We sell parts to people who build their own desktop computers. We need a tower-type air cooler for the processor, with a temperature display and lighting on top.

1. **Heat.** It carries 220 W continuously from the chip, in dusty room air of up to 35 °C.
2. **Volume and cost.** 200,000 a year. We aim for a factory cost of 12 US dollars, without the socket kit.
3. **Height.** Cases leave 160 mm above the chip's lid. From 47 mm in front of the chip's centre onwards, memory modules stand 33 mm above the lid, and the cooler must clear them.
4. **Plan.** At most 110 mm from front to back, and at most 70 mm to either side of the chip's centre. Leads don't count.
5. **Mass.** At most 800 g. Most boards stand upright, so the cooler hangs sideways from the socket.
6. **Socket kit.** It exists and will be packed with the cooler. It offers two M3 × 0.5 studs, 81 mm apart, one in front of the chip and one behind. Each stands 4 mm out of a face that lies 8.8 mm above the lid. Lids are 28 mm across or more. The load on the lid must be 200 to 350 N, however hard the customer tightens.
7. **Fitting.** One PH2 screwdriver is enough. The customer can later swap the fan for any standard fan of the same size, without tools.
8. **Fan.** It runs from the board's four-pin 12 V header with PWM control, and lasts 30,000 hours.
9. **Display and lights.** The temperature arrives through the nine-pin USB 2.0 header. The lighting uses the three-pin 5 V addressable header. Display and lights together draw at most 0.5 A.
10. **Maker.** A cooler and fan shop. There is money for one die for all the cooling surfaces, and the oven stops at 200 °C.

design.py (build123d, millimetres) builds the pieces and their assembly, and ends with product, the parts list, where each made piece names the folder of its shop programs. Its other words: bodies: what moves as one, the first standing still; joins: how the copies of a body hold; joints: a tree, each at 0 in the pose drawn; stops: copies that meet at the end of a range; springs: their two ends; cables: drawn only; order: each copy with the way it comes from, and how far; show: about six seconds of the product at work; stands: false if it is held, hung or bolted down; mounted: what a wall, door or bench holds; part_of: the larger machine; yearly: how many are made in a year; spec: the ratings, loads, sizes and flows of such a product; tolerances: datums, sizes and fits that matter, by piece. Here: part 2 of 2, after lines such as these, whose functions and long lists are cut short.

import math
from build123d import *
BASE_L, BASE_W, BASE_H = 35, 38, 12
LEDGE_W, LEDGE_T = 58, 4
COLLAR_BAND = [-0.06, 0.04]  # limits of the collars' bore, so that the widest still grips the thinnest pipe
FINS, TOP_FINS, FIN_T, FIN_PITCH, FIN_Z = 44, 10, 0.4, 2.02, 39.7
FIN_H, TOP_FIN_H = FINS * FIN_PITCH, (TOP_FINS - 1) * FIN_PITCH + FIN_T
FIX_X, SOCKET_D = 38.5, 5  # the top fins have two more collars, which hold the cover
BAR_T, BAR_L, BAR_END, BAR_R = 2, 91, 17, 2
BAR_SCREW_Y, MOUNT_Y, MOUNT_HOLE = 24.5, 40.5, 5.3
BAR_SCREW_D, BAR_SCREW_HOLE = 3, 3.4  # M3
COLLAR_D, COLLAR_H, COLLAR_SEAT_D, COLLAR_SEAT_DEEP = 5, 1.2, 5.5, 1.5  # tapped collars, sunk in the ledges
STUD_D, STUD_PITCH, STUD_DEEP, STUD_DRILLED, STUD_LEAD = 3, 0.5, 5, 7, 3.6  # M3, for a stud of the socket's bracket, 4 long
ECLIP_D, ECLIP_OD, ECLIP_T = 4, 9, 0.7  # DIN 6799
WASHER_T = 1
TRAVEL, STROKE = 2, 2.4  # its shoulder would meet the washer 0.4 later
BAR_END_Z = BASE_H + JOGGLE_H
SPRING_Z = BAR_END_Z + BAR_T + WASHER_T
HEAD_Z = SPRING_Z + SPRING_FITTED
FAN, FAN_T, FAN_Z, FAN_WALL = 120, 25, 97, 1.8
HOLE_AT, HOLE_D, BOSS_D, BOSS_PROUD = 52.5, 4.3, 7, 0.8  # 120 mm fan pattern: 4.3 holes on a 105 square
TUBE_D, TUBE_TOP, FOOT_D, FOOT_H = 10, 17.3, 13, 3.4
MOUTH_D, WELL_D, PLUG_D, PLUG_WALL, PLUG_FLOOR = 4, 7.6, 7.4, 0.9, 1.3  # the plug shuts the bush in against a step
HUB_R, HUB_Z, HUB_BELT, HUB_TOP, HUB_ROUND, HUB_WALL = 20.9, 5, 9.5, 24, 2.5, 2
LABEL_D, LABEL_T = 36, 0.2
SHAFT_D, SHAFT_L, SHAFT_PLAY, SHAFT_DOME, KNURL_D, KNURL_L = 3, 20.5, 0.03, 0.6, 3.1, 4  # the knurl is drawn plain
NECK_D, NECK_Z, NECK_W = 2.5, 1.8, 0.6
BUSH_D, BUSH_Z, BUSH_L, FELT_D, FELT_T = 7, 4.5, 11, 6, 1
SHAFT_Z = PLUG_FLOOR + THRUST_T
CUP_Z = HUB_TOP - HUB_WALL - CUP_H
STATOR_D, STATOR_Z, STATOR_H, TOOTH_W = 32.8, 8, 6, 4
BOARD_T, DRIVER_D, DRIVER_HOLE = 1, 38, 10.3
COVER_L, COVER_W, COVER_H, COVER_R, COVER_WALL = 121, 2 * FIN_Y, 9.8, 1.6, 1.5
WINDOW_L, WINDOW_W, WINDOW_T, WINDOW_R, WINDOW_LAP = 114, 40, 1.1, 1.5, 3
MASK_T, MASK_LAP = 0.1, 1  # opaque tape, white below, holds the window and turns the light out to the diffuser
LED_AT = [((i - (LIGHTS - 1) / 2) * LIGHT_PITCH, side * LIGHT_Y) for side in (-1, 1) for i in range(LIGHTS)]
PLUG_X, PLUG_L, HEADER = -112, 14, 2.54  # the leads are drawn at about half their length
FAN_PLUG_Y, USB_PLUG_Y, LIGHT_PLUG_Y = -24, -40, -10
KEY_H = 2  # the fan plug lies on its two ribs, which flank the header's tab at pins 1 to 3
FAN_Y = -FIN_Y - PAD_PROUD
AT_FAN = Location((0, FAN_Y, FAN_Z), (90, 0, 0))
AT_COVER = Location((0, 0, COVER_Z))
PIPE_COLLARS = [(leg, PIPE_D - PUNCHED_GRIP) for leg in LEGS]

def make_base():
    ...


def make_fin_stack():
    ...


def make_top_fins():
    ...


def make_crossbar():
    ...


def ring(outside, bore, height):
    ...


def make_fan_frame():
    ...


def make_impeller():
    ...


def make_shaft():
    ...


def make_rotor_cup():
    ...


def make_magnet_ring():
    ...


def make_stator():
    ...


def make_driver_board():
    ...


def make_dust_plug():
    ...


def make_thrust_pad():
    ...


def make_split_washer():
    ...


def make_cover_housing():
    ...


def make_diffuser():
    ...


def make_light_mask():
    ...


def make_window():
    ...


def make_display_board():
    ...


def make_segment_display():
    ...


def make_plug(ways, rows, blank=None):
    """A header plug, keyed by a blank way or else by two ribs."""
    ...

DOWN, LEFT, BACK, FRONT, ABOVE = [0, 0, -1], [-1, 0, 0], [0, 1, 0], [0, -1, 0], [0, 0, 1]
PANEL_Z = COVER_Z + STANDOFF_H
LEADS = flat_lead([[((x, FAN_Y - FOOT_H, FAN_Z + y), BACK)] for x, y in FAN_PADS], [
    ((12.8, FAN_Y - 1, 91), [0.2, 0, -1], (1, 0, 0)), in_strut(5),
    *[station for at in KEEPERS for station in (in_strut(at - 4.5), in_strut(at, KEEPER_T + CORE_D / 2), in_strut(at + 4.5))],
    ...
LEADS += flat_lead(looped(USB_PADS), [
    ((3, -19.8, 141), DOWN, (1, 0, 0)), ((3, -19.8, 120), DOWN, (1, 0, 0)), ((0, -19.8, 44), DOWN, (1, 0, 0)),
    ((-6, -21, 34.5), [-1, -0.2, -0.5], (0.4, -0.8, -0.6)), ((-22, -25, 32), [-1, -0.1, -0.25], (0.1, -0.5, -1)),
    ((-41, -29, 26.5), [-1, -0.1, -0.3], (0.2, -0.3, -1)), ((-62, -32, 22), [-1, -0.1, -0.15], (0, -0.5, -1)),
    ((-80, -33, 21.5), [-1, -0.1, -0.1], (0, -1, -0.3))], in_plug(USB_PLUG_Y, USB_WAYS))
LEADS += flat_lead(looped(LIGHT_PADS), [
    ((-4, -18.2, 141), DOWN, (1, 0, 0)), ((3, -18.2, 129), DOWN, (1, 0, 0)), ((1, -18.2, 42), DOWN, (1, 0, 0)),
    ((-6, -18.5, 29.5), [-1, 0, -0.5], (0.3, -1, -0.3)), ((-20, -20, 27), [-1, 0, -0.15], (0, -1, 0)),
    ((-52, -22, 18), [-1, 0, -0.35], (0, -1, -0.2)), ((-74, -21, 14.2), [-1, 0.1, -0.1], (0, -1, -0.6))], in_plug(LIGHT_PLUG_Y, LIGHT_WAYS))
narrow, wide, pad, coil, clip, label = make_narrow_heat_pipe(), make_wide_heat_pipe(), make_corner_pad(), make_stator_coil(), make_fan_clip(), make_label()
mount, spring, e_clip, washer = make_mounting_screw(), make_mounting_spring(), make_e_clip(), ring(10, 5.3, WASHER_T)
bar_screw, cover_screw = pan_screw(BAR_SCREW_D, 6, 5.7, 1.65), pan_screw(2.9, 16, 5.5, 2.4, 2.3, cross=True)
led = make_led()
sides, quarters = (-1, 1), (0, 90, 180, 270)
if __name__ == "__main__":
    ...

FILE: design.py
    assembly = Compound(children=[
        Location() * make_base(),  # Base-1
        *[Rot(Z=turn) * narrow for turn in (180, 0)],  # Narrow heat pipe
        *[Rot(Z=turn) * wide for turn in (180, 0)],  # Wide heat pipe
        Location((0, 0, FIN_Z)) * make_fin_stack(),  # Fin stack-1
        Location((0, 0, FIN_Z + FIN_H)) * make_top_fins(),  # Top fins-1
        Location((0, 0, BASE_H)) * make_crossbar(),  # Crossbar-1
        *[Location((0, s * BAR_SCREW_Y, BASE_H - LEDGE_T), (180, 0, 0)) * bar_screw for s in sides],  # Crossbar screw
        *[Location((0, s * MOUNT_Y, HEAD_Z)) * mount for s in sides],  # Mounting screw
        *[Location((0, s * MOUNT_Y, SPRING_Z)) * spring for s in sides],  # Mounting spring
        *[Location((0, s * MOUNT_Y, SPRING_Z - WASHER_T)) * washer for s in sides],  # Washer
        *[Location((0, s * MOUNT_Y, BAR_END_Z - ECLIP_T), s * 90) * e_clip for s in sides],  # E-clip
        AT_COVER * make_cover_housing(),  # Cover housing-1
        Location((0, 0, PANEL_Z)) * make_display_board(),  # Display board-1
        Location((0, 0, PANEL_Z + BOARD_T)) * make_segment_display(),  # Segment display-1
        *[Location((x, y, PANEL_Z + BOARD_T)) * led for x, y in LED_AT],  # Addressable LED
        *[Location((s * FIX_X, 0, PANEL_Z + BOARD_T)) * cover_screw for s in sides],  # Cover screw
        AT_COVER * make_diffuser(),  # Diffuser-1
        AT_COVER * Pos(Z=COVER_H - WINDOW_T - MASK_T) * make_light_mask(),  # Light mask-1
        AT_COVER * Pos(Z=COVER_H - WINDOW_T) * make_window(),  # Window-1
        AT_FAN * make_fan_frame(),  # Fan frame-1
        *[AT_FAN * Rot(Z=turn) * Pos(HOLE_AT, HOLE_AT, FAN_T / 2) * pad for turn in quarters],  # Corner pad
        AT_FAN * Pos(Z=BUSH_Z) * ring(BUSH_D, SHAFT_D, BUSH_L),  # Sleeve bearing-1
        AT_FAN * Pos(Z=BUSH_Z + BUSH_L) * ring(FELT_D, SHAFT_D + 0.6, FELT_T),  # Oil felt-1
        AT_FAN * Pos(Z=FOOT_H) * make_driver_board(),  # Driver board-1
        AT_FAN * make_stator(),  # Stator-1
        *[AT_FAN * Location((0, 0, STATOR_Z + STATOR_H / 2), turn) * coil for turn in quarters],  # Stator coil
        AT_FAN * make_impeller(),  # Impeller-1
        AT_FAN * Pos(Z=SHAFT_Z) * make_shaft(),  # Shaft-1
        AT_FAN * Pos(Z=CUP_Z) * make_rotor_cup(),  # Rotor cup-1
        AT_FAN * Pos(Z=CUP_Z) * make_magnet_ring(),  # Magnet ring-1
        AT_FAN * Pos(Z=SHAFT_Z + NECK_Z + 0.05) * make_split_washer(),  # Split washer-1
        AT_FAN * Pos(Z=PLUG_FLOOR) * make_thrust_pad(),  # Thrust pad-1
        AT_FAN * make_dust_plug(),  # Dust plug-1
        *[AT_FAN * Pos(Z=z) * label for z in (HUB_TOP, -LABEL_T)],  # Label
        *[Location((0, 0, FAN_Z), (0, turn, 0)) * clip for turn in (180, 0)],  # Fan clip
        Location((PLUG_X, FAN_PLUG_Y, HEADER + KEY_H), (180, 0, 0)) * make_plug(4, 1),  # Fan plug-1
        Location((PLUG_X, USB_PLUG_Y, 0)) * make_plug(5, 2, blank=1),  # USB plug-1
        Location((PLUG_X, LIGHT_PLUG_Y, 0)) * make_plug(4, 1, blank=1),  # Lighting plug-1
    ])

WHITE, STATOR = "white plastic", "wound four-pole fan motor stator 33 x 6, shoes tapered for anticlockwise running, 12 V 1.4 W"
PIPES = [f"{kind} heat pipe-{n}" for kind in ("Narrow", "Wide") for n in (1, 2)]
LEDS = [f"Addressable LED-{n + 1}" for n in range(len(LED_AT))]
MOUNTS = [(1, "front", -MOUNT_Y), (2, "rear", MOUNT_Y)]
CLAMPED, SHOULDERED = 360 * TRAVEL / STUD_PITCH, 360 * STROKE / STUD_PITCH


def made(folder, material, finish, **more):
    return {"folder": folder, "material": material, "finish": finish, **more}


def bought(name, material, finish, grams, **more):
    return {"bought": name, "material": material, "finish": finish, "grams": grams, **more}


def put(*copies, way=None, travel=30):
    return {"put": list(copies), **({"from": way, "travel": travel} if way else {})}


product = {
    "name": "Tower processor cooler",
    "yearly": 200000,
    "part_of": "desktop computer",
    "stands": False,
    "mounted": ["Base-1"],  # the base lies on the processor, and the two mounting screws hold it there
    "pieces": {
        "Base": made("base", "aluminium 6063-T6", "nickel"),
        "Narrow heat pipe": bought("heat pipe 6 x 355, wall 0.4, sintered wick, bent", "copper", "nickel", 34),
        "Wide heat pipe": bought("heat pipe 6 x 355, wall 0.4, sintered wick, bent", "copper", "nickel", 34),
        "Fin stack": made("fin_stack", "aluminium 1050-H14", "aluminium"),
        "Top fins": made("top_fins", "aluminium 1050-H14", "aluminium"),
        "Crossbar": made("crossbar", "steel DC01", "nickel",
                         threads=[{"male": False, "d": BAR_SCREW_D, "pitch": 0.5, "from": [0, y, -COLLAR_H], "to": [0, y, BAR_T]} for y in (-BAR_SCREW_Y, BAR_SCREW_Y)]),
        "Crossbar screw": {"bought": "ISO7380 M3x6", "finish": "nickel"},
        "Mounting screw": made("mounting_screw", "cold-heading steel C10C", "nickel", hosted=True),
        "Mounting spring": made("mounting_spring", "spring steel", "nickel"),
        "Washer": {"bought": "ISO7089 M5", "finish": "nickel"},
        "E-clip": {"bought": "DIN6799 4"},
        "Cover housing": made("cover_housing", "ABS", "#5a5b5b plastic"),
        "Display board": made("display_board", "FR4", "white"),
        "Segment display": bought("LED segment display, 4 digits, surface mount, common cathode, 40 x 14 x 4, 5 V 0.4 W", "epoxy", "black plastic", 2),
        # common ones draw 60 mA at full white, and twelve would take 0.72 A
        "Addressable LED": bought("addressable RGB LED, surface mount, 2.2 x 2 x 0.84, 5 V, at most 5 mA a colour", "epoxy", WHITE, 0.01),
        "Cover screw": {"bought": "TAPPING 2.9x16"},
        "Diffuser": made("diffuser", "PC", "#b9bdcc frosted plastic"),
        "Light mask": made("light_mask", "PET", "black plastic"),
        "Window": made("window", "acrylic", "smoked clear"),
        "Fan frame": made("fan_frame", "PBT-GF30", WHITE),
        "Corner pad": made("corner_pad", "silicone", "white silicone"),
        "Sleeve bearing": bought("sintered bronze bush 3 x 7 x 11, grooved and oiled", "sintered bronze", "bronze", 2.3),
        "Oil felt": bought("felt washer 3.6 x 6 x 1", "felt", "white felt", 0.01),
        "Driver board": made("driver_board", "FR4", "green"),
        "Stator": bought(STATOR, "laminated silicon steel", "steel", 17),
        "Stator coil": bought(STATOR, "copper", "copper", 2),
        "Impeller": made("impeller", "PBT-GF30", WHITE),
        "Shaft": made("shaft", "stainless steel 420", "stainless steel"),
        "Rotor cup": made("rotor_cup", "steel DC01", "zinc steel"),
        "Magnet ring": bought("bonded ferrite ring magnet 36.7 x 33.8 x 13.5, four poles, Br 0.25 T", "bonded ferrite", "black", 8),
        "Split washer": bought("split retaining washer 2.5 x 5 x 0.5", "PET", WHITE, 0.02, flexible=True),
        "Thrust pad": made("thrust_pad", "PET", "black plastic"),
        "Dust plug": made("dust_plug", "PBT-GF30", WHITE),
        "Label": made("label", "PET", "#a6a6a6 plastic"),
        "Fan clip": made("fan_clip", "stainless spring steel 301", "stainless steel", flexible=True),
        "Fan plug": bought("fan plug, 4 ways at 2.54", "PA6", WHITE, 0.6),
        "USB plug": bought("USB 2.0 header plug, 2 x 5 ways at 2.54", "PA6", WHITE, 1),
        "Lighting plug": bought("addressable lighting plug, 3 of 4 ways at 2.54", "PA6", WHITE, 0.6),
    },
    "bodies": {
        "tower": ["Base-1"],
        "rotor": ["Impeller-1", "Shaft-1", "Rotor cup-1", "Magnet ring-1", "Split washer-1", "Label-1"],
        **{f"{end} screw": [f"Mounting screw-{n}", f"E-clip-{n}"] for n, end, y in MOUNTS},
    },
    "joins": [
        *[[pipe, "Base-1", "solder"] for pipe in PIPES],  # tin-bismuth paste, reflowed at 165 C in the jig; then base and pipes are skimmed as one
        *[[pipe, fins, "press"] for pipe in PIPES for fins in ("Fin stack-1", "Top fins-1")],
        ["Cover housing-1", "Top fins-1", "press"],
        *[[f"Crossbar screw-{n}", "Crossbar-1", "glue"] for n in (1, 2)],
        *[[name, "Display board-1", "solder"] for name in LEDS],
        ["Segment display-1", "Display board-1", "solder"], ["Diffuser-1", "Cover housing-1", "snap"],
        ["Light mask-1", "Diffuser-1", "glue"], ["Window-1", "Light mask-1", "glue"],
        *[[f"Corner pad-{n}", "Fan frame-1", "snap"] for n in (1, 2, 3, 4)],  # stretched and buttoned over the bosses
        ["Sleeve bearing-1", "Fan frame-1", "press"], ["Stator-1", "Fan frame-1", "glue"], ["Stator-1", "Driver board-1", "solder"],
        ["Dust plug-1", "Fan frame-1", "glue"], ["Label-2", "Fan frame-1", "glue"],
        ["Impeller-1", "Shaft-1", "overmould"], ["Impeller-1", "Rotor cup-1", "overmould"], ["Magnet ring-1", "Rotor cup-1", "glue"],
        ["Split washer-1", "Shaft-1", "snap"], ["Label-1", "Impeller-1", "glue"],
        # each clip hooks into the fan's holes and the fins' dovetail, and holds by its own pull
        *[[f"Fan clip-{n}", other, "snap"] for n in (1, 2) for other in ("Fin stack-1", "Fan frame-1")],
    ],

    "joints": [
        {"name": "fan", "type": "hinge", "on": "tower", "moves": "rotor", "at": [0, FAN_Y - BUSH_Z - BUSH_L / 2, FAN_Z], "axis": FRONT},
        # the thread is on the bracket's stud, and the bracket ends the travel before the shoulder does
        *[{"name": f"{end} clamp", "type": "screw", "on": "tower", "moves": f"{end} screw", "at": [0, y, BAR_END_Z], "axis": DOWN,
           "pitch": STUD_PITCH, "range": [0, SHOULDERED]} for n, end, y in MOUNTS],
    ],
    "stops": [stop for n, end, y in MOUNTS for stop in (
        {"joint": f"{end} clamp", "at": 0, "between": [f"E-clip-{n}", "Crossbar-1"]},
        {"joint": f"{end} clamp", "at": SHOULDERED, "between": [f"Mounting screw-{n}", f"Washer-{n}"]})],
    "springs": [{"copy": f"Mounting spring-{n}", "from": ["tower", [0, y, SPRING_Z]], "to": [f"{end} screw", [0, y, HEAD_Z]]} for n, end, y in MOUNTS],
    "cables": LEADS,

    "tolerances": {fins: {"features": [{"at": [*leg, FIN_PITCH], "d": d, "size": COLLAR_BAND} for leg, d in PIPE_COLLARS]}
                   for fins in ("Fin stack", "Top fins")},
    "order": [
        # the pipes' legs cross, so they are nested sideways in the soldering jig, and the base is laid on them
        put("Narrow heat pipe-1"), put("Narrow heat pipe-2", way=BACK), put("Wide heat pipe-1", way=FRONT), put("Wide heat pipe-2", way=BACK),
        put("Base-1", way=ABOVE, travel=160),
        # the legs are clamped in a jig, which is also the lowest fin's stop, and the fins are pressed on one by one
        put("Fin stack-1", way=ABOVE, travel=120), put("Top fins-1", way=ABOVE),
        {"group": "clamp", "steps": [
            put("Crossbar-1"), put("Washer-1", "Washer-2", way=ABOVE), put("Mounting spring-1", "Mounting spring-2", way=ABOVE),
            put("Mounting screw-1", "Mounting screw-2", way=ABOVE), put("E-clip-1", way=BACK, travel=12), put("E-clip-2", way=FRONT, travel=12)]},
        {"put": ["@clamp"], "path": [[0, 0, 4], [0, -100, 0]]},
        put("Crossbar screw-1", "Crossbar screw-2", way=DOWN),
        put("Cover housing-1", way=ABOVE),
        {"group": "display", "steps": [put("Display board-1"), put("Segment display-1", *LEDS, way=ABOVE)]},
        put("@display", way=ABOVE), put("Cover screw-1", "Cover screw-2", way=ABOVE),
        put("Diffuser-1", way=ABOVE), put("Light mask-1", way=ABOVE), put("Window-1", way=ABOVE),
        {"group": "fan", "steps": [
            put("Fan frame-1"), put("Oil felt-1", way=BACK), put("Sleeve bearing-1", way=BACK),
            {"group": "motor", "steps": [put("Stator-1", *[f"Stator coil-{n}" for n in (1, 2, 3, 4)]), put("Driver board-1", way=BACK)]},
            put("@motor", way=FRONT),
            {"group": "rotor", "steps": [  # the impeller is moulded round shaft and cup, not put on
                put("Shaft-1", "Rotor cup-1"), put("Impeller-1", way=FRONT), put("Magnet ring-1", way=BACK), put("Label-1", way=FRONT)]},
            put("@rotor", way=FRONT), put("Split washer-1", way=BACK),
            {"group": "plug", "steps": [put("Dust plug-1"), put("Thrust pad-1", way=FRONT)]},
            put("@plug", way=BACK), put("Label-2", way=BACK),
            *[put(f"Corner pad-{n}", way=way) for n, way in enumerate([[1, 0, 1], [-1, 0, 1], [-1, 0, -1], [1, 0, -1]], 1)]]},
        put("@fan", way=FRONT),  # it covers the front screw, and is unclipped to mount the cooler
        {"put": ["Fan clip-1"], "path": [[-6, 0, 0], [0, -9, 0], [-20, 0, 0]]},  # its middle springs over the dovetail's tip
        {"put": ["Fan clip-2"], "path": [[6, 0, 0], [0, -9, 0], [20, 0, 0]]},
        put("Fan plug-1", "USB plug-1", "Lighting plug-1", way=LEFT),  # each lead is soldered to its board before that goes in
    ],
    "show": [
        {"move": {f"{end} clamp": CLAMPED for n, end, y in MOUNTS}, "seconds": 1.5},
        {"light": True, "seconds": 0.5},
        {"move": {"fan": 2160}, "seconds": 4, "steady": True},
    ],
    # volts and watts are the fan's; display and lights take 5 V and 0.26 A, and the cooler is rated for 220 W of heat
    "spec": {"volts": 12, "watts": 1.44, "mates": [["Fan frame-1", "holes 105"]],
             "work": [{"drive": f"{end} clamp", "by": "hand", "out": f"{end} clamp", "travel": CLAMPED} for n, end, y in MOUNTS]},
}
